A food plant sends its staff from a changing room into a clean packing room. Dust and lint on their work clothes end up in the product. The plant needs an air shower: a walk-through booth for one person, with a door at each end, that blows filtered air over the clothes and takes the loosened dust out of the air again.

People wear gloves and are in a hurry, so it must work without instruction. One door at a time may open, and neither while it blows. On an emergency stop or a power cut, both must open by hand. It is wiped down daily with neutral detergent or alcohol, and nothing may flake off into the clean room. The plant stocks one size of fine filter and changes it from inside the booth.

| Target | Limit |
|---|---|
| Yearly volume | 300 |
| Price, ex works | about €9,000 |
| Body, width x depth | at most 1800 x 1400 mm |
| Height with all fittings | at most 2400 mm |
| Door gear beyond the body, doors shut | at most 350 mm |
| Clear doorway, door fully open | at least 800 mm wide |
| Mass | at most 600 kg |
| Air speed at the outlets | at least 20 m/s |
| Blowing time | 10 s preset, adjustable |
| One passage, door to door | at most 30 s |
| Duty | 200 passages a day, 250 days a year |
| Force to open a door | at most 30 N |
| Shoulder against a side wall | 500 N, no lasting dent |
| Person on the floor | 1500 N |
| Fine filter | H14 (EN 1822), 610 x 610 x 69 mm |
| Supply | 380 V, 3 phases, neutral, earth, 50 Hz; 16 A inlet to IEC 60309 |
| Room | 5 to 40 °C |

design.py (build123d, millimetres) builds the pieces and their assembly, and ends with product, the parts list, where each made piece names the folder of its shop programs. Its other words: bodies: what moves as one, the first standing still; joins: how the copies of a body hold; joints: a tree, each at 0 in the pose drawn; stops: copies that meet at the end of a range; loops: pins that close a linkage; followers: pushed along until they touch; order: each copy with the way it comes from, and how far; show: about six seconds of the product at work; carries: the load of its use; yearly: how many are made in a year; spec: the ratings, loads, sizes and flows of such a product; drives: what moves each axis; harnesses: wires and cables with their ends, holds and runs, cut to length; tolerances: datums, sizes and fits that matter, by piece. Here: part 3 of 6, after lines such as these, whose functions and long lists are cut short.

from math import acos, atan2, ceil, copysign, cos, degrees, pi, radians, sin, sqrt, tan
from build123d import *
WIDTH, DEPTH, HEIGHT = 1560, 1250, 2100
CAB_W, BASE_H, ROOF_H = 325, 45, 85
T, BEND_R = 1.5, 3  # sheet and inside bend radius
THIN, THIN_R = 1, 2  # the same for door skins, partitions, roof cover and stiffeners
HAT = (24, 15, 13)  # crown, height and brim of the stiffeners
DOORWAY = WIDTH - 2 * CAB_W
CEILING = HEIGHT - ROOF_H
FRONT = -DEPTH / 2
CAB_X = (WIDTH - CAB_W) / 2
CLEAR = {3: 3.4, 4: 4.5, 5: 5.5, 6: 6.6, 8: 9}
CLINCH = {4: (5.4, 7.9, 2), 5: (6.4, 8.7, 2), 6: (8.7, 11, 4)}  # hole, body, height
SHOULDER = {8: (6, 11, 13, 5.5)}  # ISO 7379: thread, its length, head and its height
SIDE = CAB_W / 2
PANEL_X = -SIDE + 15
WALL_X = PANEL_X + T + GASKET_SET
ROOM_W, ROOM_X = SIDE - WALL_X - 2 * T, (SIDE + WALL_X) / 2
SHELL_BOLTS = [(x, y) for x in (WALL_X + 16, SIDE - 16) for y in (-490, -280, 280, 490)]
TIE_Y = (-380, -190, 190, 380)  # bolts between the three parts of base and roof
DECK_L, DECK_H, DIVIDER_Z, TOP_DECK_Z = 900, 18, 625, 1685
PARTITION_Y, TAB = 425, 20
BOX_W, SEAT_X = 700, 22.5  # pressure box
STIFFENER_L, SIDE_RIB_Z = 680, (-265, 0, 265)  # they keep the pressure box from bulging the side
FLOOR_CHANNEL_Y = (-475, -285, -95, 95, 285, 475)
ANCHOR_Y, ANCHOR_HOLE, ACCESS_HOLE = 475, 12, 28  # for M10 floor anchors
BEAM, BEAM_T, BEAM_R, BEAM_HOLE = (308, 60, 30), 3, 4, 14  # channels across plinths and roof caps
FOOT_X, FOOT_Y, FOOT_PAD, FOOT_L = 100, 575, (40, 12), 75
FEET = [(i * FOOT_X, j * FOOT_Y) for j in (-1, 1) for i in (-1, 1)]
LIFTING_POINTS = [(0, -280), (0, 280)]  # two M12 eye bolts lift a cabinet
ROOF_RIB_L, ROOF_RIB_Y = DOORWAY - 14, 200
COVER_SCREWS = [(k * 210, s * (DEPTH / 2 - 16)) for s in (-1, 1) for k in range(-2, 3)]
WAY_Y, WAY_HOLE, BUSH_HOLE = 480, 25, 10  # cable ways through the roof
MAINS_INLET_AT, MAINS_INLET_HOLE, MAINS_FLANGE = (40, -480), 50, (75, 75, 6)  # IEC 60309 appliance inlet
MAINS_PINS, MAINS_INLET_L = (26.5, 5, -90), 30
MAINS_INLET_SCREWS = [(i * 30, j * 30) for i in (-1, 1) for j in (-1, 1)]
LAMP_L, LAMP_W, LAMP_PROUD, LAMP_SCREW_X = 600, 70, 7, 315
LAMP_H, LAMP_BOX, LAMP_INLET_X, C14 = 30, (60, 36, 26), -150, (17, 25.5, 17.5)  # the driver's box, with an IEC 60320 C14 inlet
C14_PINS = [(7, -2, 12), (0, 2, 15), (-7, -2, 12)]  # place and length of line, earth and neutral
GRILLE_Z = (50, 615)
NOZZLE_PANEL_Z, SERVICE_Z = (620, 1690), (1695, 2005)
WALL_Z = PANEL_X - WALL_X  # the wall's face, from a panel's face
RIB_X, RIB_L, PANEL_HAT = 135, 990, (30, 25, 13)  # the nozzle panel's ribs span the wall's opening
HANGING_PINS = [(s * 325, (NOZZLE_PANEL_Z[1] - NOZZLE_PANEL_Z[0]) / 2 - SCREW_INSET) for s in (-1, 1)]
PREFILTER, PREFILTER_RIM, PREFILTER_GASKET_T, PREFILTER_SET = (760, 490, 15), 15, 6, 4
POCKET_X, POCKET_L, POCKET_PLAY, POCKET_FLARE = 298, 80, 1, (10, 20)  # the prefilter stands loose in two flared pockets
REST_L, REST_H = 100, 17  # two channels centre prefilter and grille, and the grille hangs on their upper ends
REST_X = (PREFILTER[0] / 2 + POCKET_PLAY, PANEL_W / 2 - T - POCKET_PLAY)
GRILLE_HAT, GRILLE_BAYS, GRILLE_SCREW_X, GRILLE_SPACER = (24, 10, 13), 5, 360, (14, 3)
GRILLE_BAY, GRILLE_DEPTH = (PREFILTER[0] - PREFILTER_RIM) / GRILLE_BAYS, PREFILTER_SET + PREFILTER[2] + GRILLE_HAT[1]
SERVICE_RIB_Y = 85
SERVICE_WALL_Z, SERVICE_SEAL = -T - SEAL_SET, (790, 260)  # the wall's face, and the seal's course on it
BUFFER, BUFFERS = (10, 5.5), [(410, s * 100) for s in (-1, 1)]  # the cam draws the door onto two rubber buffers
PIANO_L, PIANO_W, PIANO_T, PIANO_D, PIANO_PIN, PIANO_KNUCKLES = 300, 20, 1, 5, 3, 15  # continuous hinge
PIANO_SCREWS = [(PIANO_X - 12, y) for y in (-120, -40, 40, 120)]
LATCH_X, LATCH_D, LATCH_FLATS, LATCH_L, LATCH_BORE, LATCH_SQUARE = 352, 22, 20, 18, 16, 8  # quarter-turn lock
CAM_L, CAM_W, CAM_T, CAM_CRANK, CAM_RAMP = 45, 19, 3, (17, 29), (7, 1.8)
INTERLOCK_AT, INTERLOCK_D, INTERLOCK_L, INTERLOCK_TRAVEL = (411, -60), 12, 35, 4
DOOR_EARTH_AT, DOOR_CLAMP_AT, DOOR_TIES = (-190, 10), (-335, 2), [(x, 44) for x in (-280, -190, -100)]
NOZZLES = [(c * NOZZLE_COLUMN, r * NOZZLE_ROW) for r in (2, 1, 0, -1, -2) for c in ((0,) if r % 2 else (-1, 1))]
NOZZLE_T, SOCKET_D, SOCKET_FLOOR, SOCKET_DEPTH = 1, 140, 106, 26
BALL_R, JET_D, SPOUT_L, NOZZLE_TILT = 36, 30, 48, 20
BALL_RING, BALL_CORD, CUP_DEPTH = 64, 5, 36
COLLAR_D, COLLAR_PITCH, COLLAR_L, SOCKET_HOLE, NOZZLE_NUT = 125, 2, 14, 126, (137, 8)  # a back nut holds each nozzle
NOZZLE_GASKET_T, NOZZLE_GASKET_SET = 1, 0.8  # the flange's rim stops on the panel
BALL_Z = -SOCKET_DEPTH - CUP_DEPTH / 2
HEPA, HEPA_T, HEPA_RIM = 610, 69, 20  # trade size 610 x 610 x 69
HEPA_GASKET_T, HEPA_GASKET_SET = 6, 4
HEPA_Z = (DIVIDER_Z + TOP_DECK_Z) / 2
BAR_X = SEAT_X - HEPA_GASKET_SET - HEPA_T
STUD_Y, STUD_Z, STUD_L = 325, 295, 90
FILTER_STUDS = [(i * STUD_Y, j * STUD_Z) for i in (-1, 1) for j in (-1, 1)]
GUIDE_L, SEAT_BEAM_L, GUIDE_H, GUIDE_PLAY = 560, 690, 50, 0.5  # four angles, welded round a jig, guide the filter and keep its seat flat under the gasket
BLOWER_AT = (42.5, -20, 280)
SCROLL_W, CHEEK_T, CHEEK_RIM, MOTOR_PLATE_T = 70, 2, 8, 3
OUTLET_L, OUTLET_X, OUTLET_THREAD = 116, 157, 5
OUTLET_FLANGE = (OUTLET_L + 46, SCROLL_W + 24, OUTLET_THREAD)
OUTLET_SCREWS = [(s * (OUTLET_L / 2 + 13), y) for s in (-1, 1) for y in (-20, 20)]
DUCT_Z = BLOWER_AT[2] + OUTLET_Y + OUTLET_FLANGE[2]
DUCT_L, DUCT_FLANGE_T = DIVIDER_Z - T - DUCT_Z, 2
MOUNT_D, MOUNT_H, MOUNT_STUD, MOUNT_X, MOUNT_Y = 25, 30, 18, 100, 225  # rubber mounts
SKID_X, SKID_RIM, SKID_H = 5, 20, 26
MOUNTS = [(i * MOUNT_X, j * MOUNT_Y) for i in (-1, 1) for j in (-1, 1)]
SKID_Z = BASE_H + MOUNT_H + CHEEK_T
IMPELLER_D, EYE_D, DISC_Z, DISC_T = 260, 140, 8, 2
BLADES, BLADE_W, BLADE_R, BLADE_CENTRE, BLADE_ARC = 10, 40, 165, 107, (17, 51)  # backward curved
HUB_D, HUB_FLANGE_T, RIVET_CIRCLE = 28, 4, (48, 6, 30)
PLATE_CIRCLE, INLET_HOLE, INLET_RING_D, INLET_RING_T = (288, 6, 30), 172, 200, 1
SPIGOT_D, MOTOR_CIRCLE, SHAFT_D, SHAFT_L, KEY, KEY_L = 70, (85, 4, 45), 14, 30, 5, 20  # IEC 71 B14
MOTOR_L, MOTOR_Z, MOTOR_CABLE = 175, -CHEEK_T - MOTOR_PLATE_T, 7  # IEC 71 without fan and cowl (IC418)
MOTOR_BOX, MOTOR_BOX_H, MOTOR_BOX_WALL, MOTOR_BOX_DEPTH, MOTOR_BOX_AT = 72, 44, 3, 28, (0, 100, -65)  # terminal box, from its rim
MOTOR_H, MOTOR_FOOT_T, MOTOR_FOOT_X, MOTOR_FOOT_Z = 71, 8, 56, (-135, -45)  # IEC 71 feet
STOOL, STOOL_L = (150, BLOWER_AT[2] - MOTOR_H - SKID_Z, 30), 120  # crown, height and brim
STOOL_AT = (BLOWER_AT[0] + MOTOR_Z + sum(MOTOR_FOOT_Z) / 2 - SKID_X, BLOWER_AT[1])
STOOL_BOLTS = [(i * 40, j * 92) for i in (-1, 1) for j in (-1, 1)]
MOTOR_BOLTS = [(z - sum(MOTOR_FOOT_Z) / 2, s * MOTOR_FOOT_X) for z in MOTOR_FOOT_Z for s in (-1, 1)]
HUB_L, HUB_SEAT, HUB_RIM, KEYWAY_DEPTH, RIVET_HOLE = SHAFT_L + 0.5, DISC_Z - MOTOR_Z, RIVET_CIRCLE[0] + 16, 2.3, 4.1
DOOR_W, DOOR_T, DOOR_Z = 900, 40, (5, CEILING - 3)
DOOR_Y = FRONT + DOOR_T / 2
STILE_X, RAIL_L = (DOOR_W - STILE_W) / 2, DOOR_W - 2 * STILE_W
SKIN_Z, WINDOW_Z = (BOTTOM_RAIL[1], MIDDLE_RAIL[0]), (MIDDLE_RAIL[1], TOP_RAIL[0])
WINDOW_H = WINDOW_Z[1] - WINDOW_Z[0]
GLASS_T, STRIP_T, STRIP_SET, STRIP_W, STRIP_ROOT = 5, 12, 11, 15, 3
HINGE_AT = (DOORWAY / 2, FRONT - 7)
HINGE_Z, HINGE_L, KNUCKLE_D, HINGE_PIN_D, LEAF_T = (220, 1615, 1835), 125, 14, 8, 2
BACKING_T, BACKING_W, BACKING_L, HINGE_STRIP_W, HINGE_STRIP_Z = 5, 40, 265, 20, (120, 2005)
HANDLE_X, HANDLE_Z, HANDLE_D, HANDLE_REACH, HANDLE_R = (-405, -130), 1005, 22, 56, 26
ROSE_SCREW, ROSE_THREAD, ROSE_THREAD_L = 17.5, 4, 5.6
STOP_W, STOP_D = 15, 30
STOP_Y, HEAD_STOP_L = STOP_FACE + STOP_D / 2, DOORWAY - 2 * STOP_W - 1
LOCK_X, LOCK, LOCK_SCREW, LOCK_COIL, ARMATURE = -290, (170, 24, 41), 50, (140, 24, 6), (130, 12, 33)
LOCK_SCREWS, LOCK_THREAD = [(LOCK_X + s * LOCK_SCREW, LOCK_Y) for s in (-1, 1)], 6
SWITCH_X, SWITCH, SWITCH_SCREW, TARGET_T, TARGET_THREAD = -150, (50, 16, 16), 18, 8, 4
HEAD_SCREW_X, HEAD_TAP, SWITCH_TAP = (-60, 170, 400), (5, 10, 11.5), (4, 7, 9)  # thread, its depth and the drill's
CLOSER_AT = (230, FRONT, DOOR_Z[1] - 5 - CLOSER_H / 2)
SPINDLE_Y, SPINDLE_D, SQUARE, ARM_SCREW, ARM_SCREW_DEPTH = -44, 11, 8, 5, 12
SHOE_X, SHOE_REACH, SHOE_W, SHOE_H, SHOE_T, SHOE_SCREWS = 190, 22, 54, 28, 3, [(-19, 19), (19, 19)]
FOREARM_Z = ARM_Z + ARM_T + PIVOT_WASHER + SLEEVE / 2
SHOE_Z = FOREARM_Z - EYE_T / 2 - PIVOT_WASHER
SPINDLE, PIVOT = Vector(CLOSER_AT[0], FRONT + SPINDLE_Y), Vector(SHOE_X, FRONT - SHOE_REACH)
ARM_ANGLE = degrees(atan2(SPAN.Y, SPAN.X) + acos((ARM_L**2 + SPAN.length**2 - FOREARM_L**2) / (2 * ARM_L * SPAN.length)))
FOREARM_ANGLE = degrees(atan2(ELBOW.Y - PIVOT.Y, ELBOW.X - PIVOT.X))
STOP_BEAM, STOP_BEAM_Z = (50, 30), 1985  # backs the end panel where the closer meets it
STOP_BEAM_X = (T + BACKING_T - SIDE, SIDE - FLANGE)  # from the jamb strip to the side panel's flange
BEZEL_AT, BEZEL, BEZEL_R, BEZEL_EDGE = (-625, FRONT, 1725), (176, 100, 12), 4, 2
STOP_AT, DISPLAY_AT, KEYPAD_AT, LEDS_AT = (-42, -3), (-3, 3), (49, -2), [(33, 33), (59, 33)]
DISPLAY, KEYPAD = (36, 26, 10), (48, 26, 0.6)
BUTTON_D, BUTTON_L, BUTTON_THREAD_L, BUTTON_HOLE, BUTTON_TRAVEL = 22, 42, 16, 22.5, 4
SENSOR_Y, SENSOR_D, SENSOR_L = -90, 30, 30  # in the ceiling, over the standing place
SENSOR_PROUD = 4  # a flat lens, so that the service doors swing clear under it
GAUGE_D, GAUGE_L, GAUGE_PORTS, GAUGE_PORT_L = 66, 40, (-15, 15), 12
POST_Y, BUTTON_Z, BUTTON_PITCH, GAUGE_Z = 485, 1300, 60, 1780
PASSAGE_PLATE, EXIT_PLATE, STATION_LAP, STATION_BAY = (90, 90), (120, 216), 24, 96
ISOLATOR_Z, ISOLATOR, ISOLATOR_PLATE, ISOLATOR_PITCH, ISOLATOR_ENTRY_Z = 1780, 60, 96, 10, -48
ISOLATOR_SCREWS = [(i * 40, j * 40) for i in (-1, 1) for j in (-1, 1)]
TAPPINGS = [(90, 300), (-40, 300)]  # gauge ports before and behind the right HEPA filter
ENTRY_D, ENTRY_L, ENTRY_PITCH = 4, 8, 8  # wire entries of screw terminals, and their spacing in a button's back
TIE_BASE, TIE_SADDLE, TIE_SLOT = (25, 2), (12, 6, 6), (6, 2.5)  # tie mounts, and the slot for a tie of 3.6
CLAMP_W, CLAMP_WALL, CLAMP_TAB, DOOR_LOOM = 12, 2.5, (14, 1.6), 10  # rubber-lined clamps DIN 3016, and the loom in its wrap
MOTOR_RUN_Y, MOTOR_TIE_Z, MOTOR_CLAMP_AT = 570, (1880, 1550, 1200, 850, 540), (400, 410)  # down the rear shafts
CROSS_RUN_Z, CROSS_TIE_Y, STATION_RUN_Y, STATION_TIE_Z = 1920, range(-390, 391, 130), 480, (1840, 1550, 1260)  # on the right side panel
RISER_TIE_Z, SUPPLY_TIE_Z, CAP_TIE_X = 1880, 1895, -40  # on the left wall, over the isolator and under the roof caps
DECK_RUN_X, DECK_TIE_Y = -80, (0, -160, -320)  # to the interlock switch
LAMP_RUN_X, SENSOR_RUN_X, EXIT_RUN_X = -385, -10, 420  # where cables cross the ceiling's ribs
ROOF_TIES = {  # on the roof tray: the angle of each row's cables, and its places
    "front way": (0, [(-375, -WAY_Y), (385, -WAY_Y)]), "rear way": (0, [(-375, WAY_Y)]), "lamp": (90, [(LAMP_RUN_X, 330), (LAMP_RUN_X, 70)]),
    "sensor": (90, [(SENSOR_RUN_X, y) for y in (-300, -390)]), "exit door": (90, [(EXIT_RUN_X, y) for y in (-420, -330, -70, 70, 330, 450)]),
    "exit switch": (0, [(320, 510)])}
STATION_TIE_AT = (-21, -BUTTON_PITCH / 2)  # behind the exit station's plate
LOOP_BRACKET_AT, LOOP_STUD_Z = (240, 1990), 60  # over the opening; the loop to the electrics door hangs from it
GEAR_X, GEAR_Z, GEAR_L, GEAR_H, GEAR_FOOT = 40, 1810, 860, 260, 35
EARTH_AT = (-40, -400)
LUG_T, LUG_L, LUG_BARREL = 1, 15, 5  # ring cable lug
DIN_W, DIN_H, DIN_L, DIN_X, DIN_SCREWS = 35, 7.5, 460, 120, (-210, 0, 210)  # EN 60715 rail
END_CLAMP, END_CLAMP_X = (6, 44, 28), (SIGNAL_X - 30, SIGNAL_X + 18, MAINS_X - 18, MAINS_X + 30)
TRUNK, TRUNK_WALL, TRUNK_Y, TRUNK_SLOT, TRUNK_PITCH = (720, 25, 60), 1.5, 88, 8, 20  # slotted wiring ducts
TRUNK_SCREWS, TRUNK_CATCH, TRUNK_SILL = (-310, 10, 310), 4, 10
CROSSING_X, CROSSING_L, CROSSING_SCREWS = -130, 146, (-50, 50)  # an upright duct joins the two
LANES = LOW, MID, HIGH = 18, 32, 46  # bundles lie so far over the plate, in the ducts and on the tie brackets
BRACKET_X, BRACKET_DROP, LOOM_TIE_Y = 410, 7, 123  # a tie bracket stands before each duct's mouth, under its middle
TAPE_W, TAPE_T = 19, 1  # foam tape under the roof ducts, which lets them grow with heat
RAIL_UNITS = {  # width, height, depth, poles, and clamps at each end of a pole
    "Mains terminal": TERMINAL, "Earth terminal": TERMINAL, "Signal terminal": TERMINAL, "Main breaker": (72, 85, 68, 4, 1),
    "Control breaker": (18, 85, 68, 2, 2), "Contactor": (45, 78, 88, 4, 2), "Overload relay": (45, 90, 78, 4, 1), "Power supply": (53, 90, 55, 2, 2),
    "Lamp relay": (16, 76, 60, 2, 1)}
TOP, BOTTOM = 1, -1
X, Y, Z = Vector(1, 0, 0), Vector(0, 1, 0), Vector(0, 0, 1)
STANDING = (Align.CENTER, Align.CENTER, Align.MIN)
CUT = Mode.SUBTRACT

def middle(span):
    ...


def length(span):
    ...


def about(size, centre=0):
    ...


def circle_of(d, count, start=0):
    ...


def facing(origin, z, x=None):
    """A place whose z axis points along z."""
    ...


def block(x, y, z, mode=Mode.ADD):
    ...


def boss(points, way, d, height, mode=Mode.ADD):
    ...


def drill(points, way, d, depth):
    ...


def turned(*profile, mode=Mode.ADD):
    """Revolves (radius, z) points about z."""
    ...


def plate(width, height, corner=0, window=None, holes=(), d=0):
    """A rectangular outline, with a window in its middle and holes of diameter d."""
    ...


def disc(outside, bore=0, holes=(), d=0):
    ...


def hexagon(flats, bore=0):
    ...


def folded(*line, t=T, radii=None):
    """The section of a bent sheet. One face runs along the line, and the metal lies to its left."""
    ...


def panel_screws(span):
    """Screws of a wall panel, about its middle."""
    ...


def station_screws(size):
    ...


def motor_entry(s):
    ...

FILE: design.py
def make_nozzle_socket():
    """A dish with a threaded collar; the cup behind it squeezes two O-rings onto the ball."""
    seat, wall, back = BALL_RING / 2, BALL_RING / 2 + BALL_CORD, -SOCKET_DEPTH - CUP_DEPTH
    floor, collar, mouth, top = SOCKET_FLOOR / 2, COLLAR_D / 2, COLLAR_D / 2 - 2.5, NOZZLE_GASKET_SET
    waist = mouth - (mouth - floor) * (COLLAR_L + top) / (SOCKET_DEPTH + top) - NOZZLE_T / 2
    with BuildPart() as part:
        revolve(Plane.XZ * folded((seat, -SOCKET_DEPTH), (floor, -SOCKET_DEPTH), (mouth, top), (SOCKET_D / 2, top), t=NOZZLE_T, radii=(2, 2)), Axis.Z)
        revolve(Plane.XZ * folded((wall, -SOCKET_DEPTH), (wall, back), (seat, back), t=NOZZLE_T, radii=(2,)), Axis.Z)
        turned((waist, -COLLAR_L), (collar, -COLLAR_L), (collar, top), (mouth + NOZZLE_T, top), (mouth - NOZZLE_T, -NOZZLE_T))
        extrude(disc(SOCKET_D, SOCKET_D - 2 * NOZZLE_T), NOZZLE_GASKET_SET)
    return part.part


def make_nozzle_ball():
    zone, lip = radians(50), SPOUT_L - 6
    with BuildPart() as part:
        with BuildSketch(Plane.XZ):
            with BuildLine():
                rims = []
                for r, jet in ((BALL_R, JET_D / 2 + NOZZLE_T), (BALL_R - NOZZLE_T, JET_D / 2)):
                    inlet, shoulder = (r * cos(zone), -r * sin(zone)), (r * cos(zone), r * sin(zone))
                    ThreePointArc(inlet, (r, 0), shoulder)
                    Polyline(shoulder, (jet, lip), (jet, SPOUT_L))
                    rims.append((inlet, (jet, SPOUT_L)))
                for outer, inner in zip(*rims):
                    Line(outer, inner)
            make_face()
        revolve(axis=Axis.Z)
    return part.part


def make_nozzle_nut():
    outside, height = NOZZLE_NUT
    with BuildPart() as part:
        extrude(disc(outside, COLLAR_D), height)
        with PolarLocations(outside / 2, 6):  # notches for a hook spanner
            Box(4, 8, height, align=STANDING, mode=CUT)
    return part.part


def make_lamp():
    with BuildPart() as part:
        extrude(plate(LAMP_L, LAMP_W, 3), -LAMP_PROUD)
        fillet(part.edges().group_by(Axis.Z)[0], 2.5)
        extrude(plate(LAMP_L, LAMP_W, 3), LAMP_H)
        extrude(Pos(LAMP_INLET_X + LAMP_BOX[0] / 2, 0, LAMP_H) * plate(*LAMP_BOX[:2], 2), LAMP_BOX[2])
        extrude(facing((LAMP_INLET_X, 0, LAMP_H + LAMP_BOX[2] / 2), X) * plate(*C14[1:], 1), C14[0], mode=CUT)
        for y, z, size in C14_PINS:
            block((LAMP_INLET_X + C14[0] - size, LAMP_INLET_X + C14[0]), about(2, y), about(4, LAMP_H + LAMP_BOX[2] / 2 + z))
        extrude(plate(LAMP_L + 50, LAMP_W + 20, 8, holes=[(s * LAMP_SCREW_X, 0) for s in (-1, 1)], d=CLEAR[4]), -3)
    return part.part


def barrel():
    """The section of a 22 panel device, behind the panel."""
    r = BUTTON_D / 2
    return (0, -BUTTON_L), (r - 1, -BUTTON_L), (r - 1, -BUTTON_THREAD_L), (r, -BUTTON_THREAD_L), (r, 0)


def barrel_terminals():
    """Two wire entries in its back, and their screws in its sides."""
    for s in (-1, 1):
        drill([(s * ENTRY_PITCH / 2, 0, -BUTTON_L)], Z, ENTRY_D, ENTRY_L)
        drill([(s * BUTTON_D / 2, 0, ENTRY_L / 2 - BUTTON_L)], X * -s, ENTRY_D, 3)


def make_button_body():
    with BuildPart() as part:
        turned(*barrel(), (14, 0), (14, 2), (13, 3), (7.05, 3), (7.05, -14), (0, -14))
        barrel_terminals()
    return part.part


def make_stop_mushroom():
    with BuildPart() as part:
        boss([(0, 0, 8)], Z, 32, 10)
        fillet(part.edges().sort_by(Axis.Z)[-1], 5)
        boss([(0, 0, 8)], -Z, 14, 22 - BUTTON_TRAVEL)
    return part.part


def make_release_plunger():
    with BuildPart() as part:
        boss([(0, 0, 8)], -Z, 14, 22 - BUTTON_TRAVEL)
        fillet(part.edges().sort_by(Axis.Z)[-1], 1)
    return part.part

def make_isolator_body():
    with BuildPart() as part:
        extrude(plate(ISOLATOR_PLATE, ISOLATOR_PLATE, 6, holes=ISOLATOR_SCREWS, d=CLEAR[4]), 3)
        extrude(plate(ISOLATOR, ISOLATOR, 4), -ISOLATOR)
        boss([(0, 0, 0)], Z, 64, 8)
        drill([(0, 0, 8)], -Z, 8.1, 30)
        for s in (-1, 1):  # wires enter above and below, and their screws look into the cabinet
            poles = pole_places(4 * ISOLATOR_PITCH, 4)
            drill([(x, s * ISOLATOR / 2, ISOLATOR_ENTRY_Z) for x in poles], Y * -s, ENTRY_D, ENTRY_L)
            drill([(x, s * (ISOLATOR - ENTRY_L) / 2, -ISOLATOR) for x in poles], Z, ENTRY_D, 5)
    return part.part


def make_isolator_knob():
    with BuildPart() as part:
        with BuildSketch(Plane.XY.offset(8.1)):
            SlotOverall(54, 13, rotation=90)
        extrude(amount=24)
        fillet(part.edges().group_by(Axis.Z)[-1], 2)
        boss([(0, 0, 8.1)], Z, 56, 8)
        boss([(0, 0, 8.1)], -Z, 8, 30)
    return part.part


def make_pilot_light():
    with BuildPart() as part:
        turned(*barrel(), (14, 0), (14, 10), (0, 10))
        fillet(part.edges().filter_by(GeomType.CIRCLE).sort_by(Axis.Z)[-1], 4)
        barrel_terminals()
    return part.part


def make_buzzer():
    with BuildPart() as part:
        turned(*barrel(), (15, 0), (15, 6), (13, 8), (0, 8))
        drill([(x, y, 8) for x, y in [(0, 0), *circle_of(9, 6), *circle_of(18, 12)]], -Z, 2, 3)
        barrel_terminals()
    return part.part


def make_sensor():
    """Its flat lens spreads the field over the passage; it is taught the empty booth, and answers as long as someone is in it."""
    r = SENSOR_D / 2
    with BuildPart() as part:
        turned((0, -SENSOR_L), (r, -SENSOR_L), (r, 0), (r + 4, 0), (r + 4, 1), (r + 2, 3), (r - 3, 3), (r - 3, SENSOR_PROUD), (0, SENSOR_PROUD))
        fillet(part.edges().filter_by(GeomType.CIRCLE).sort_by(Axis.Z)[-1], 0.5)
    return part.part


def make_gauge():
    r = GAUGE_D / 2
    with BuildPart() as part:
        turned((0, -GAUGE_L), (r, -GAUGE_L), (r, 0), (r + 5, 0), (r + 5, 9), (r + 2, 12), (r - 1, 12), (r - 1, 8), (0, 8))
        boss([(x, 0, -GAUGE_L) for x in GAUGE_PORTS], -Z, 5, GAUGE_PORT_L)
        with Locations((0, 0, 8)):
            with PolarLocations(r - 7, 11, 30, 120, endpoint=True):
                Box(5, 0.6, 0.6, mode=CUT)
            with PolarLocations(10, 1, 150):
                Box(26, 1.2, 1.6)
    return part.part


def make_hose_barb():
    with BuildPart() as part:
        extrude(hexagon(8), 4)
        boss([(0, 0, -5)], Z, 5, 19)
        Hole(1.25)
    return part.part


def make_keypad():
    with BuildPart() as part:
        extrude(plate(*KEYPAD[:2], 2), KEYPAD[2])
        boss([(k * 15, 0, 0) for k in (-1, 0, 1)], Z, 11, KEYPAD[2] + 0.5)
    return part.part


def make_display():
    with BuildPart() as part:
        extrude(plate(*DISPLAY[:2]), DISPLAY[2])
        with Locations(*[(s * DISPLAY[0] / 4, 0, DISPLAY[2]) for s in (-1, 1)]):  # seven segments a digit
            with GridLocations(0, 9.5, 1, 3):
                Box(7.5, 1.6, 0.4, mode=CUT)
            with GridLocations(10, 9.5, 2, 2):
                Box(1.6, 7.5, 0.4, mode=CUT)
    return part.part


def make_led():
    with BuildPart() as part:
        Cylinder(2.5, 8.6, align=STANDING)
        fillet(part.edges().sort_by(Axis.Z)[-1], 2.4)
        Cylinder(2.9, 1, align=STANDING)
        block(about(3), about(0.5), (-4, 0))
    return part.part


def make_din_rail():
    with BuildPart() as part:
        line = (-DIN_W / 2, DIN_H - 1), (-13.5, DIN_H - 1), (-13.5, 0), (13.5, 0), (13.5, DIN_H - 1), (DIN_W / 2, DIN_H - 1)
        extrude(Plane.YZ * folded(*line, t=1, radii=[0.8] * 4), DIN_L / 2, both=True)
        drill([(x, 0, 0) for x in DIN_SCREWS], Z, CLEAR[4], 1)
    return part.part


def pole_places(width, poles):
    return [(k + 0.5) * width / poles - width / 2 for k in range(poles)]


def rail_foot(width, height, top):
    """A base with two hooks that snap under the rail's flanges."""
    block(about(width), about(height), (DIN_H - 2.5, top))
    block(about(width), about(DIN_W + 0.1), (DIN_H - 1.05, DIN_H), CUT)
    block(about(width), about(DIN_W - 1), (0, DIN_H), CUT)


def make_end_clamp():
    width, height, depth = END_CLAMP
    base, top = DIN_H + depth / 4, DIN_H + depth
    with BuildPart() as part:
        rail_foot(width, height, base)
        with BuildSketch(Plane.YZ):
            Polygon((-height / 2, base), (height / 2, base), (height / 4, top), (-height / 4, top), align=None)
        extrude(amount=width / 2, both=True)
        block(about(width), about(10), (top - 2, top), CUT)  # seat for a marker
    return part.part


def entry_level(depth):
    return min(MID, DIN_H + depth / 2)


def rail_case(width, height, depth, poles, clamps):
    """Switchgear that snaps on the rail, with a row of screw terminals above and below its nose. Gives the height of its front."""
    shoulder = DIN_H + 0.7 * depth
    rail_foot(width, height, shoulder)
    block(about(width), about(height / 2), (shoulder, DIN_H + depth))
    for s in (-1, 1):
        drill([(x, s * 0.38 * height, shoulder) for x in pole_places(width, poles)], -Z, 4, 5)
        drill([(x, s * height / 2, entry_level(depth)) for x in pole_places(width, poles * clamps)], Y * -s, ENTRY_D, ENTRY_L)
    return DIN_H + depth


def rail_unit(*sizes):
    with BuildPart() as part:
        rail_case(*sizes)
    return part.part


def breaker(width, height, depth, poles, clamps):
    """A bar ties the toggles of its poles."""
    with BuildPart() as part:
        front = rail_case(width, height, depth, poles, clamps)
        for x in pole_places(width, poles):
            block(about(7, x), about(22), (front - 3, front), CUT)
            block(about(6, x), (2, 7), (front - 3, front + 6))
        block(about(width - 2), (1, 8), (front + 6, front + 10))
    return part.part


def make_contactor():
    with BuildPart() as part:
        front = rail_case(*RAIL_UNITS["Contactor"])
        block(about(24), about(10), (front - 4, front), CUT)
        block(about(10), about(7), (front - 4, front - 1))  # the contact carrier shows in a window
    return part.part


def make_overload_relay():
    with BuildPart() as part:
        front = rail_case(*RAIL_UNITS["Overload relay"])
        boss([(-9, 0, front)], Z, 16, 2)  # current dial
        block(about(1.2, -9), about(12), (front + 1, front + 2), CUT)
        boss([(12, s * 9, front) for s in (-1, 1)], Z, 8, 4)  # test and reset
    return part.part


def make_power_supply():
    width, height, depth, *_ = RAIL_UNITS["Power supply"]
    with BuildPart() as part:
        front = rail_case(*RAIL_UNITS["Power supply"])
        drill([(width / 4, height / 8, front)], -Z, 5, 3)  # voltage trimmer
        with Locations((0, 0, DIN_H + depth / 4)):
            with GridLocations(5, height, 9, 2):
                Box(2, 4, depth / 4, mode=CUT)  # vents
    return part.part


def duct(size, screws):
    _, width, depth = TRUNK
    with BuildPart() as part:
        Box(size, width, depth, align=STANDING)
        block(about(size), about(width - 2 * TRUNK_WALL), (TRUNK_WALL, depth), CUT)
        with Locations((0, 0, TRUNK_SILL)):
            with GridLocations(TRUNK_PITCH, 0, size // TRUNK_PITCH - 1, 1):
                Box(TRUNK_SLOT, width, depth, align=STANDING, mode=CUT)
        for s in (-1, 1):  # grooves for the lid
            block(about(size), about(1.2, s * width / 2), (depth - 7, depth - TRUNK_CATCH), CUT)
        drill([(x, 0, 0) for x in screws], Z, 5, TRUNK_WALL)
    return part.part


def make_wiring_duct():
    """Two fingers are broken out of each wall at the crossing."""
    size, width, depth = TRUNK
    with BuildPart() as part:
        add(duct(size, TRUNK_SCREWS))
        block(about(2 * TRUNK_PITCH, CROSSING_X - TRUNK_PITCH / 2), about(width), (TRUNK_SILL, depth), CUT)
    return part.part


def make_roof_duct_tape():
    with BuildPart() as part:
        Box(TRUNK[0], TAPE_W, TAPE_T, align=STANDING)
    return part.part


def duct_lid(size):
    width = TRUNK[1]
    with BuildPart() as part:
        block(about(size), about(width + 2 * TRUNK_WALL), (-6, TRUNK_WALL))
        block(about(size), about(width), (-TRUNK_CATCH, 0), CUT)
        block(about(size), about(width - 1), (-6, 0), CUT)
    return part.part


def make_mains_inlet():
    width, height, flange = MAINS_FLANGE
    earth, *poles = [(x, y, flange) for x, y in circle_of(*MAINS_PINS)]
    with BuildPart() as part:
        extrude(plate(width, height, 7, holes=MAINS_INLET_SCREWS, d=CLEAR[4]), flange)
        extrude(disc(56, 51), flange + 37)
        boss([(0, 0, 0)], -Z, MAINS_INLET_HOLE - 4, MAINS_INLET_L)
        drill([(x, y, -MAINS_INLET_L) for x, y in circle_of(*MAINS_PINS)], Z, ENTRY_D, ENTRY_L)
        boss([earth], Z, 7, 36)
        boss(poles, Z, 5, 36)
    return part.part


def make_grommet():
    r = WAY_HOLE / 2
    with BuildPart() as part:
        turned((r - 1.5, -5), (r - 0.5, -5), (r + 0.6, 0), (r, 0), (r, T), (r + 2, T), (r + 2, T + 2), (r - 1.5, T + 2))
    return part.part


def make_cable_bush():
    r = BUSH_HOLE / 2
    with BuildPart() as part:
        turned((r - 1.5, -16), (r - 0.5, -16), (r - 0.5, -5), (r + 0.5, -T), (r, -T), (r, 0), (r + 2, 0), (r + 2, 1.5), (r - 1.5, 1.5))
    return part.part


def make_tie_mount():
    """The cables lie along x on its saddle."""
    (base, thick), (size, width, height) = TIE_BASE, TIE_SADDLE
    with BuildPart() as part:
        extrude(plate(base, base, 3), thick)
        extrude(plate(size, width, 1), height)
        block(about(TIE_SLOT[0]), about(width), (thick, thick + TIE_SLOT[1]), CUT)
    return part.part


def clamp_eye(d):
    """The middle of a clamp's eye, from its stud's foot."""
    return (0, CLAMP_TAB[0] / 2 + CLAMP_WALL + d / 2, CLAMP_WALL + d / 2)


def cable_clamp(d):
    """The cable passes along x."""
    eye = clamp_eye(d)
    with BuildPart() as part:
        extrude(disc(CLAMP_W), CLAMP_TAB[1])
        block(about(CLAMP_W), (0, eye[1] - d / 4), (0, CLAMP_TAB[1]))
        extrude(facing(eye, X) * disc(d + 2 * CLAMP_WALL, d), CLAMP_W / 2, both=True)
        drill([(0, 0, 0)], Z, CLEAR[5], CLAMP_TAB[1])
    return part.part


def make_cable_lug():
    with BuildPart() as part:
        extrude(disc(10, 5.3), LUG_T)
        block((3, LUG_L), about(LUG_BARREL - 1), (0, LUG_T))
        extrude(facing((LUG_L, 0, LUG_BARREL / 2 + 0.1), -X) * disc(LUG_BARREL, LUG_BARREL - 2 * LUG_T), LUG_L / 2)
    return part.part


def make_blanking_plug():
    r = ACCESS_HOLE / 2
    with BuildPart() as part:
        turned((0, 0), (r - 2, 0), (r - 2, -5), (r - 1, -5), (r + 0.6, -T), (r, -T), (r, 0), (r + 3, 0), (r + 2, 2), (0, 2))
    return part.part


# ---------------------------------------------------------------- standard parts
FLATS = {5: 8, 6: 10, 8: 13, 12: 18}
FLANGED = {5: (5.4, 11.8), 6: (6.6, 14.2)}  # DIN 6921: height of the head, and its flange


def button_screw(d, size):
    head, high, key = {3: (5.7, 1.65, 2), 4: (7.6, 2.2, 2.5), 5: (9.5, 2.75, 3), 6: (10.5, 3.3, 4)}[d]
    with BuildPart() as part:
        turned((0, -size), (d / 2, -size), (d / 2, 0), (head / 2, 0), (head / 2, 0.15 * high), (0.45 * head, 0.4 * high), (0.23 * head, high), (0, high))
        extrude(Pos(0, 0, high) * hexagon(key), -0.6 * high, mode=CUT)
    return part.part


def cap_screw(d, size):
    head, key = {4: (7, 3), 5: (8.5, 4), 6: (10, 5)}[d]
    with BuildPart() as part:
        turned((0, -size), (d / 2, -size), (d / 2, 0), (head / 2, 0), (head / 2, d), (0, d))
        extrude(Pos(0, 0, d) * hexagon(key), -0.55 * d, mode=CUT)
    return part.part


def countersunk_screw(d, size):
    with BuildPart() as part:
        turned((0, -size), (d / 2, -size), (d / 2, -0.62 * d), (1.12 * d, 0), (0, 0))
        extrude(hexagon(0.6 * d), -0.44 * d, mode=CUT)
    return part.part


def tapping_screw():
    with BuildPart() as part:
        turned((0, -9.5), (0.3, -9.5), (1.45, -7.2), (1.45, 0), (2.75, 0), (2.75, 1.4), (1.8, 2.4), (0, 2.4))
    return part.part


def weld_screw(d, size):
    with BuildPart() as part:
        turned((0, -3), (d + 1, -3), (d + 1, 0), (d / 2, 0), (d / 2, size), (0, size))
    return part.part


def thumb_screw(size):
    with BuildPart() as part:
        turned((0, -size), (2.5, -size), (2.5, 0), (5, 0), (5, 7.5), (10, 7.5), (10, 11.5), (0, 11.5))
    return part.part


def hex_bolt(d, size, head):
    with BuildPart() as part:
        extrude(hexagon(FLATS[d]), head)
        boss([(0, 0, 0)], -Z, d, size)
    return part.part


def flange_bolt(d, size):
    head, flange = FLANGED[d]
    with BuildPart() as part:
        add(hex_bolt(d, size, head))
        extrude(disc(flange), 1.2)
    return part.part


def flange_nut(d):
    with BuildPart() as part:
        add(nut(d, d))
        extrude(disc(FLANGED[d][1], d), 1.2)
    return part.part


def shoulder_screw(d, shoulder):
    """Its shoulder stands on z = 0."""
    size, reach, head, high = SHOULDER[d]
    r, top = d / 2 - 0.02, shoulder + high
    with BuildPart() as part:
        turned((0, -reach), (size / 2, -reach), (size / 2, 0), (r, 0), (r, shoulder), (head / 2, shoulder), (head / 2, top), (0, top))
        extrude(Pos(0, 0, top) * hexagon(d / 2), -0.6 * high, mode=CUT)
    return part.part


def nut(d, height, flats=None):
    with BuildPart() as part:
        extrude(hexagon(flats or FLATS[d], d), height)
    return part.part


def clinch_nut(d):
    shank, body, height = CLINCH[d]
    with BuildPart() as part:
        extrude(disc(body, d), height)
        extrude(disc(shank, d), -0.9)
    return part.part


def ring(outside, bore, height):
    """A washer, spacer or ring nut; without a bore, a stud."""
    with BuildPart() as part:
        extrude(disc(outside, bore), height)
    return part.part


def spring_pin(d, size):
    return ring(d, 0.6 * d, size)


def rivet(d, grip):
    with BuildPart() as part:
        turned((0, 0.6 * d), (0.55 * d, 0.45 * d), (0.875 * d, 0), (d / 2, 0), (d / 2, -grip), (0.875 * d, -grip),
               (0.55 * d, -grip - 0.45 * d), (0, -grip - 0.6 * d))
    return part.part


def rubber_foot(d, height):
    with BuildPart() as part:
        turned((0, 0), (d / 2, 0), (0.42 * d, -height), (0, -height))
    return part.part


def o_ring(bore, cord):
    with BuildPart() as part:
        Torus((bore + cord) / 2, cord / 2)
    return part.part


# ---------------------------------------------------------------- places
HALVES = (Location(), Rot(0, 0, 180))  # right cabinet with entry door; left cabinet with exit door
CABINET = Pos(CAB_X, 0, 0)
LEFT_CABINET = HALVES[1] * CABINET
GRILLE = CABINET * facing((WALL_X, 0, middle(GRILLE_Z)), -X, -Y)
NOZZLE_PANEL = CABINET * facing((PANEL_X, 0, middle(NOZZLE_PANEL_Z)), -X, -Y)
SERVICE = CABINET * facing((WALL_X + SERVICE_WALL_Z, 0, middle(SERVICE_Z)), -X, -Y)
ELECTRICS_DOOR, LATCH = HALVES[1] * SERVICE, SERVICE * Pos(LATCH_X, 0)
INTERLOCK = ELECTRICS_DOOR * Pos(*INTERLOCK_AT, SERVICE_WALL_Z)
SOCKETS = [NOZZLE_PANEL * Pos(x, y) for x, y in NOZZLES]
FILTER = CABINET * facing((SEAT_X, 0, HEPA_Z), -X, -Y)
BLOWER = CABINET * facing(BLOWER_AT, X)
SKID = CABINET * Pos(SKID_X, 0, SKID_Z)
MOTOR_STOOL = SKID * Pos(*STOOL_AT)
DUCT = CABINET * facing((BLOWER_AT[0] + SCROLL_W / 2, BLOWER_AT[1] + OUTLET_X, DUCT_Z), Z, Y)
DOOR = Pos(0, DOOR_Y, 0)
DOOR_BACK = DOOR * Pos(0, DOOR_T / 2, 0)
OPENING = DOOR_BACK * Pos(0, 0, middle(WINDOW_Z))
GLAZING = OPENING * Pos(0, STRIP_SET / 2, 0)
BEADS = [OPENING * Rot(0, turn, 0) * Pos(size / 2, 0) for turn, size in ((0, RAIL_L), (180, RAIL_L), (90, WINDOW_H), (-90, WINDOW_H))]
HANDLES = [DOOR * facing((middle(HANDLE_X), s * DOOR_T / 2, HANDLE_Z), Y * s) for s in (-1, 1)]
ROSES = [(s * length(HANDLE_X) / 2, 0) for s in (-1, 1)]
ROSE_SCREWS = [(x, s * ROSE_SCREW) for x, _ in ROSES for s in (-1, 1)]
HINGES = [Pos(*HINGE_AT, z) for z in HINGE_Z]
CLOSER = Pos(*CLOSER_AT)
PINION = CLOSER * Pos(0, SPINDLE_Y, 0) * Rot(0, 0, ARM_ANGLE)
FOREARM = Pos(PIVOT.X, PIVOT.Y, FOREARM_Z) * Rot(0, 0, FOREARM_ANGLE)
CONTROLS = (facing(BEZEL_AT, -Y), ELECTRICS_DOOR)  # beside the entry, and in the passage
BUZZER = CONTROLS[1] * Pos(*STOP_AT, BEZEL[2])
PASSAGE_STATION = CABINET * facing((PANEL_X, POST_Y, BUTTON_Z), -X)
EXIT_STATION = CABINET * facing((0, DEPTH / 2 - WALL_Z, BUTTON_Z), Y, -X)
STATION_SCREWS = [place * Pos(*at) for place, size in ((PASSAGE_STATION, PASSAGE_PLATE), (EXIT_STATION, EXIT_PLATE)) for at in station_screws(size)]
EXIT_STOP, RELEASE, PILOT = (EXIT_STATION * Pos(0, k * BUTTON_PITCH) for k in (-1, 0, 1))
STOP_BUTTONS = [CONTROLS[0] * Pos(*STOP_AT, BEZEL[2]), PASSAGE_STATION, EXIT_STOP]
GAUGE = CABINET * facing((0, DEPTH / 2, GAUGE_Z), Y, -X)
SENSOR = facing((0, SENSOR_Y, CEILING), -Z)
GEAR = LEFT_CABINET * facing((GEAR_X, 0, GEAR_Z), -X, -Y)
TRUNKS = [GEAR * Pos(0, side * TRUNK_Y) for side in (TOP, BOTTOM)]
CROSSING = GEAR * Pos(CROSSING_X, 0) * Rot(0, 0, 90)
DUCT_SCREWS = [trunk * Pos(x, 0) for trunk in TRUNKS for x in TRUNK_SCREWS] + [CROSSING * Pos(x, 0) for x in CROSSING_SCREWS]
ROOF_TRUNKS = [Pos(TRUNK_PITCH / 2, s * WAY_Y, CEILING + T + TAPE_T) for s in (-1, 1)]
MAIN_SWITCH = LEFT_CABINET * facing((0, FRONT, ISOLATOR_Z), -Y)
MAINS_INLET = LEFT_CABINET * Pos(*MAINS_INLET_AT, HEIGHT)
EARTH = LEFT_CABINET * Pos(*EARTH_AT, TOP_DECK_Z) * Rot(0, 0, 90)
LOOP_BRACKET = LEFT_CABINET * facing((WALL_X + T, *LOOP_BRACKET_AT), X, Z)
MOTOR_BOXES = [half * BLOWER * Pos(0, 0, MOTOR_Z) * facing(MOTOR_BOX_AT, Y) for half in HALVES]
MOTOR_CLAMPS = [cabinet * facing((WALL_X + T, s * MOTOR_CLAMP_AT[0], MOTOR_CLAMP_AT[1]), X, -Y) for cabinet, s in ((CABINET, 1), (LEFT_CABINET, -1))]
LOOM_CLAMPS = [LOOP_BRACKET * facing((0, 0, LOOP_STUD_Z), Y, -X), ELECTRICS_DOOR * facing((*DOOR_CLAMP_AT, -T), -Z, -Y)]


def twice(*places):
    return [half * place for half in HALVES for place in places]


def up(z, *places):
    """The places, moved along their own z axes."""
    return [place * Pos(0, 0, z) for place in places]


def on(place, points, z=0):
    return [place * Pos(x, y, z) for x, y in points]


def behind(place, points, depth=T):
    """Places on the back of a sheet, looking away from it."""
    return [place * facing((x, y, -depth), -Z) for x, y in points]


def in_controls(*places):
    return [panel * place for panel in CONTROLS for place in places]


def on_side(cabinet, points, along=Z):
    return [cabinet * facing((SIDE - T, y, z), -X, along) for y, z in points]


TIE_MOUNTS = {  # the copy that each row of mounts sticks on, and their places
    "right blower": ("Side panel-1", on_side(CABINET, [(MOTOR_RUN_Y, z) for z in MOTOR_TIE_Z])),
    "left blower": ("Side panel-2", on_side(LEFT_CABINET, [(-MOTOR_RUN_Y, z) for z in MOTOR_TIE_Z[1:]])),
    "cross run": ("Side panel-1", on_side(CABINET, [(y, CROSS_RUN_Z) for y in CROSS_TIE_Y], Y)),
    "drop": ("Side panel-1", on_side(CABINET, [(STATION_RUN_Y, z) for z in STATION_TIE_Z])),
    "supply": ("Supply end panel-1", [MAIN_SWITCH * facing((0, SUPPLY_TIE_Z - ISOLATOR_Z, -T), -Z, Y)]),
    "riser": ("Left inner wall-1", [LEFT_CABINET * facing((WALL_X + T, -WAY_Y, RISER_TIE_Z), X, Z)]),
    "deck": ("Left top deck-1", [LEFT_CABINET * facing((DECK_RUN_X, y, TOP_DECK_Z + T), Z, Y) for y in DECK_TIE_Y]),
    "plate": ("Mounting plate-1", [CROSSING * Pos(LOOM_TIE_Y, 0)]),
    "cap": ("Right roof cap-1", [CABINET * facing((CAP_TIE_X, s * WAY_Y, HEIGHT - T), -Z) for s in (-1, 1)]),
    **{row: ("Roof tray-1", [Pos(x, y, CEILING + T) * Rot(0, 0, angle) for x, y in points]) for row, (angle, points) in ROOF_TIES.items()},
    "left cap": ("Left roof cap-1", [LEFT_CABINET * facing((1.5 * CAP_TIE_X, -WAY_Y, HEIGHT - T), -Z)]),
    "front rib": ("Ceiling rib-2", [facing((x, -ROOF_RIB_Y, CEILING + T + HAT[1]), Z, Y) for x in (EXIT_RUN_X, SENSOR_RUN_X)]),
    "rear rib": ("Ceiling rib-1", [facing((x, ROOF_RIB_Y, CEILING + T + HAT[1]), Z, Y) for x in (EXIT_RUN_X, LAMP_RUN_X)]),
    "station": ("Exit station plate-1", [EXIT_STATION * facing((*STATION_TIE_AT, -T), -Z, Y)]),
    "door": ("Electrics door-1", behind(ELECTRICS_DOOR, DOOR_TIES)),
}
TIE_ROWS = [row for row, (_, places) in TIE_MOUNTS.items() for _ in places]

AT = {
    # base
    "Floor pan": [Location()],
    "Floor channel": [Pos(0, y) for y in FLOOR_CHANNEL_Y],
    "Plinth": twice(CABINET),
    "Plinth channel": twice(*on(CABINET, [(0, s * y) for y in (MOUNT_Y, ANCHOR_Y) for s in (-1, 1)])),
    "Foot beam": twice(*behind(CABINET * Pos(0, 0, BASE_H), [(0, -FOOT_Y), (0, FOOT_Y)])),
    "Foot weld nut": twice(*behind(CABINET * Pos(0, 0, BASE_H), FEET, T + BEAM_T)),
    "Levelling foot": twice(*on(CABINET, FEET)),
    "Foot lock nut": twice(*on(CABINET, FEET, BASE_H)),
    "Plinth nut": twice(*[CABINET * facing((x, y, BASE_H - T), -Z) for x, y in SHELL_BOLTS + [(SKID_X + x, y) for x, y in MOUNTS]],
                        *[CABINET * facing((T - SIDE, y, BASE_H / 2), X) for y in TIE_Y]),
    "Floor bolt": twice(*[CABINET * facing((-SIDE - T, y, BASE_H / 2), -X) for y in TIE_Y]),
    "Blanking plug": twice(*on(CABINET, [(0, -ANCHOR_Y), (0, ANCHOR_Y)], BASE_H)),
    # cabinets
    "Side panel": twice(*up(BASE_H, CABINET)),
    "Side rib": twice(*[CABINET * facing((SIDE - T, 0, HEPA_Z + z), -X) for z in SIDE_RIB_Z]),
    "Right inner wall": up(BASE_H, CABINET),
    "Left inner wall": up(BASE_H, LEFT_CABINET),
    "Hinge end panel": [CABINET * Pos(0, FRONT, BASE_H)],
    "Supply end panel": [LEFT_CABINET * Pos(0, FRONT, BASE_H)],
    "Exit end panel": [CABINET * Pos(0, -FRONT, BASE_H)],
    "Control end panel": [LEFT_CABINET * Pos(0, -FRONT, BASE_H)],
    "Jamb strip": twice(DOOR * Pos(DOORWAY / 2 + T + BACKING_T / 2, 0, HINGE_STRIP_Z[0])),
    "Stop beam": twice(CABINET * facing((middle(STOP_BEAM_X), FRONT + T, STOP_BEAM_Z), Y)),
    "Divider deck": twice(*up(DIVIDER_Z, CABINET)),
    "Right top deck": up(TOP_DECK_Z, CABINET),
    "Left top deck": up(TOP_DECK_Z, LEFT_CABINET),
    "Partition": twice(*[CABINET * Pos(ROOM_X, 0, DIVIDER_Z) * half * Pos(0, PARTITION_Y) for half in HALVES]),
    "Pressure box": twice(CABINET * Pos(SEAT_X, 0, HEPA_Z)),
    "Filter guide": twice(*[FILTER * Rot(0, 0, 90) * half * Pos(0, -HEPA / 2 - GUIDE_PLAY) for half in HALVES]),
    "Seat beam": twice(*[FILTER * half * Pos(0, -HEPA / 2 - play) for half, play in zip(HALVES, (0, 2 * GUIDE_PLAY))]),
    "Filter stud": twice(*on(FILTER, FILTER_STUDS, -T)),
    "Door stop": twice(*[Pos((DOORWAY - STOP_W) / 2, s * STOP_Y, BASE_H) for s in (1, -1)]),
    "Wall nut": twice(*behind(GRILLE, panel_screws(GRILLE_Z)), *behind(NOZZLE_PANEL, panel_screws(NOZZLE_PANEL_Z), T - WALL_Z)),
    "Hanging pin": twice(*on(NOZZLE_PANEL, HANGING_PINS, WALL_Z)),
    "Prefilter rail": twice(*on(GRILLE, [(s * POCKET_X, -PREFILTER[1] / 2) for s in (-1, 1)])),
    "Grille rest": twice(*on(GRILLE, [(s * middle(REST_X), (length(GRILLE_Z) - REST_L) / 2 - T) for s in (-1, 1)])),
    "Piano hinge nut": twice(*behind(SERVICE, PIANO_SCREWS, T - SERVICE_WALL_Z)),
    "Divider nut": twice(*on(DUCT, OUTLET_SCREWS, DUCT_L + T)),
    "Tapping nut": [CABINET * facing((x, y, TOP_DECK_Z), -Z) for x, y in TAPPINGS],
    "Plinth bolt": twice(*on(CABINET, SHELL_BOLTS, BASE_H + T)),
    "Plenum sealant": twice(*up(HEPA_Z, CABINET)),
    "Base sealant": twice(*up(BASE_H, CABINET)),
    # cable fixings
    "Tie mount": [place for _, places in TIE_MOUNTS.values() for place in places],
    "Loop bracket": [LOOP_BRACKET],
    "Clamp stud": up(-T, *MOTOR_CLAMPS, *LOOM_CLAMPS),
    "Motor cable clamp": MOTOR_CLAMPS,
    "Loom clamp": LOOM_CLAMPS,
    "Clamp nut": up(CLAMP_TAB[1], *MOTOR_CLAMPS, *LOOM_CLAMPS),
    # roof
    "Right roof cap": up(CEILING, CABINET),
    "Left roof cap": up(CEILING, LEFT_CABINET),
    "Lifting beam": twice(*behind(CABINET * Pos(0, 0, HEIGHT), LIFTING_POINTS)),
    "Lifting weld nut": twice(*behind(CABINET * Pos(0, 0, HEIGHT), LIFTING_POINTS, T + BEAM_T)),

    "Blanking screw": twice(*on(CABINET, LIFTING_POINTS, HEIGHT)),
    "Roof nut": twice(*on(CABINET, SHELL_BOLTS, CEILING + T), *[CABINET * facing((T - SIDE, y, CEILING + ROOF_H / 2), X) for y in TIE_Y]),
    "Roof bolt": twice(*[CABINET * facing((x, y, CEILING - T), -Z) for x, y in SHELL_BOLTS]),
    "Roof tray": [Pos(0, 0, CEILING)],
    "Ceiling rib": twice(Pos(0, ROOF_RIB_Y, CEILING + T)),
    "Tray bolt": twice(*[CABINET * facing((-SIDE - T, y, CEILING + ROOF_H / 2), -X) for y in TIE_Y]),
    "Roof sealant": twice(CABINET * facing((0, 0, CEILING), -Z)),
    "Head stop": twice(Pos(0, STOP_Y, CEILING - STOP_W / 2)),
    "Head stop screw": twice(*[Pos(x, STOP_Y, CEILING + T) for x in HEAD_SCREW_X]),
    "Lock bracket": twice(Pos(LOCK_X, FRONT + T, CEILING + T)),
    "Lock bracket nut": twice(*on(Location(), LOCK_SCREWS, CEILING + T + BEAM_T)),
    "Ceiling nut": twice(Pos(LAMP_SCREW_X, 0, CEILING + T)),
    "Shoe nut": twice(*[facing((SHOE_X + x, FRONT + T, SHOE_Z + z), Y) for x, z in SHOE_SCREWS]),
    "Cover nut": [facing((x, y, HEIGHT - T), -Z) for x, y in COVER_SCREWS],
    "Roof cover": [Pos(0, 0, HEIGHT)],
    "Cover rib": twice(facing((0, ROOF_RIB_Y, HEIGHT), -Z)),
    "Cover screw": on(Location(), COVER_SCREWS, HEIGHT + THIN),
    "Grommet": twice(*[CABINET * facing((-SIDE, s * WAY_Y, CEILING + ROOF_H / 2), -X) for s in (-1, 1)]),
    "Cable bush": twice(*[Pos(x, STOP_Y, CEILING + T) for x in (LOCK_X, SWITCH_X)]),
    "Roof duct tape": up(-TAPE_T, *ROOF_TRUNKS),
    "Roof duct": ROOF_TRUNKS,
    "Roof duct lid": up(TRUNK[2], *ROOF_TRUNKS),
    # blowers
    "Rubber mount": twice(*on(SKID, MOUNTS, BASE_H - SKID_Z)),
    "Blower base": twice(SKID),
    "Mount nut": twice(*on(SKID, MOUNTS)),
    "Blower base nut": twice(*behind(MOTOR_STOOL, STOOL_BOLTS, CHEEK_T)),
    "Motor stool": twice(MOTOR_STOOL),
    "Stool bolt": twice(*on(MOTOR_STOOL, STOOL_BOLTS, CHEEK_T)),
    "Stool nut": twice(*behind(MOTOR_STOOL, MOTOR_BOLTS, CHEEK_T - STOOL[1])),
    "Motor foot bolt": twice(*on(MOTOR_STOOL, MOTOR_BOLTS, STOOL[1] + MOTOR_FOOT_T)),
    "Motor cheek": twice(*up(-CHEEK_T, BLOWER)),
    "Cheek nut": twice(*on(BLOWER, circle_of(*PLATE_CIRCLE))),
    "Scroll wrap": twice(BLOWER),
    "Inlet cheek": twice(*up(SCROLL_W, BLOWER)),
    "Inlet ring": twice(*up(SCROLL_W + CHEEK_T, BLOWER)),
    "Inlet guard": twice(*up(SCROLL_W + CHEEK_T + INLET_RING_T, BLOWER)),
    "Outlet flange": twice(*up(-OUTLET_FLANGE[2], DUCT)),
    "Motor plate": twice(*up(MOTOR_Z, BLOWER)),
    "Motor plate bolt": twice(*[BLOWER * facing((x, y, MOTOR_Z), -Z) for x, y in circle_of(*PLATE_CIRCLE)]),
    "Motor case": twice(*up(MOTOR_Z, BLOWER)),
    "Terminal box lid": MOTOR_BOXES,
    "Motor gland": [box * motor_entry(s) for box, s in zip(MOTOR_BOXES, (1, -1))],
    "Motor blind plug": [box * motor_entry(s) for box, s in zip(MOTOR_BOXES, (-1, 1))],
    "Motor shaft": twice(*up(MOTOR_Z, BLOWER)),
    "Motor screw": twice(*on(BLOWER, circle_of(*MOTOR_CIRCLE), -CHEEK_T)),
    "Shaft key": twice(BLOWER * Pos(SHAFT_D / 2 - 3, 0, MOTOR_Z + SHAFT_L / 2)),
    "Impeller hub": twice(*up(MOTOR_Z, BLOWER)),
    "Impeller disc": twice(*up(DISC_Z, BLOWER)),
    "Impeller blade": twice(*[BLOWER * Rot(0, 0, k * 360 / BLADES) * Pos(-BLADE_CENTRE, 0, DISC_Z + DISC_T) * Rot(0, 0, -BLADE_ARC[1]) * Pos(BLADE_R, 0)
                              for k in range(BLADES)]),
    "Impeller shroud": twice(*up(DISC_Z + DISC_T + BLADE_W, BLOWER)),
    "Hub rivet": twice(*on(BLOWER, circle_of(*RIVET_CIRCLE), DISC_Z + DISC_T)),
    "Hub washer": twice(*up(MOTOR_Z + HUB_L, BLOWER)),
    "Hub screw": twice(*up(MOTOR_Z + HUB_L + 3, BLOWER)),
    "Flexible connector": twice(DUCT),
    "Connector bolt": twice(*on(DUCT, OUTLET_SCREWS, DUCT_FLANGE_T), *[DUCT * facing((x, y, DUCT_L - DUCT_FLANGE_T), -Z) for x, y in OUTLET_SCREWS]),
    # filters, panels and nozzles
    "HEPA gasket": twice(*up((HEPA_GASKET_SET - HEPA_GASKET_T) / 2, FILTER)),
    "HEPA frame": twice(*up(HEPA_GASKET_SET, FILTER)),
    "HEPA filter media": twice(*up(HEPA_GASKET_SET, FILTER)),
    "Filter spacer": twice(*on(FILTER, FILTER_STUDS)),
    "Fixing bar": twice(*on(FILTER, [(0, -STUD_Z), (0, STUD_Z)], SEAT_X - BAR_X)),
    "Fixing bar nut": twice(*on(FILTER, FILTER_STUDS, SEAT_X - BAR_X + T)),
    "Gasket stop washer": twice(*on(NOZZLE_PANEL, panel_screws(NOZZLE_PANEL_Z), WALL_Z)),
    "Nozzle panel gasket": twice(*up(WALL_Z, NOZZLE_PANEL)),
    "Service gasket": twice(*[SERVICE * half * facing((0, SERVICE_SEAL[1] / 2, SERVICE_WALL_Z), X, -Y) for half in HALVES]),
    "Service end gasket": twice(*[SERVICE * half * facing((SERVICE_SEAL[0] / 2, 0, SERVICE_WALL_Z), -Y, -X) for half in HALVES]),
    "Service door buffer": twice(*behind(SERVICE, BUFFERS, -SERVICE_WALL_Z)),
    "Prefilter": twice(*up(PREFILTER_SET, GRILLE)),
    "Prefilter media": twice(*up(PREFILTER_SET, GRILLE)),
    "Prefilter gasket": twice(*up((PREFILTER_SET - PREFILTER_GASKET_T) / 2, GRILLE)),
    "Return grille": twice(GRILLE),
    "Grille rib": twice(*[GRILLE * facing(((k - GRILLE_BAYS / 2) * GRILLE_BAY, 0, GRILLE_DEPTH), -Z, Y) for k in range(GRILLE_BAYS + 1)]),
    "Grille spacer": twice(*on(GRILLE, panel_screws(GRILLE_Z))),
    "Thumb screw": twice(*on(GRILLE, panel_screws(GRILLE_Z), GRILLE_DEPTH + T)),
    "Nozzle panel": twice(NOZZLE_PANEL),
    "Panel rib": twice(*[NOZZLE_PANEL * facing((s * RIB_X, 0, -T), -Z, Y) for s in (-1, 1)]),
    "Nozzle socket": twice(*SOCKETS),
    "Nozzle ball": twice(*up(BALL_Z, *SOCKETS)),
    "Front ball seal": twice(*up(-SOCKET_DEPTH - BALL_CORD / 2, *SOCKETS)),
    "Rear ball seal": twice(*up(-SOCKET_DEPTH - CUP_DEPTH + BALL_CORD / 2, *SOCKETS)),
    "Nozzle gasket": twice(*up((NOZZLE_GASKET_SET - NOZZLE_GASKET_T) / 2, *SOCKETS)),
    "Nozzle nut": twice(*behind(NOZZLE_PANEL, NOZZLES)),
    "Panel screw": twice(*on(NOZZLE_PANEL, panel_screws(NOZZLE_PANEL_Z))),
    # service doors
    "Service door": [SERVICE],
    "Electrics door": [ELECTRICS_DOOR],
    "Service door rib": twice(*behind(SERVICE, [(0, -SERVICE_RIB_Y), (0, SERVICE_RIB_Y)])),
    "Piano hinge wall leaf": twice(SERVICE),
    "Piano hinge door leaf": twice(SERVICE),
    "Piano hinge screw": twice(*on(SERVICE, PIANO_SCREWS, SERVICE_WALL_Z + PIANO_T)),
    "Cam lock body": twice(LATCH),
    "Cam lock insert": twice(LATCH),
    "Cam lock nut": twice(*behind(LATCH, [(0, 0)])),
    "Lock cam": twice(LATCH),
    "Lock cam bolt": twice(*behind(LATCH, [(0, 0)], LATCH_L + CAM_T)),
    "Interlock switch body": [INTERLOCK],
    "Interlock switch plunger": [INTERLOCK],
    "Interlock nut": behind(INTERLOCK, [(0, 0)]),
    "Door earth stud": behind(ELECTRICS_DOOR, [DOOR_EARTH_AT], 0),
    "Door earth lug": [ELECTRICS_DOOR * facing((*DOOR_EARTH_AT, -T), -Z, -X)],
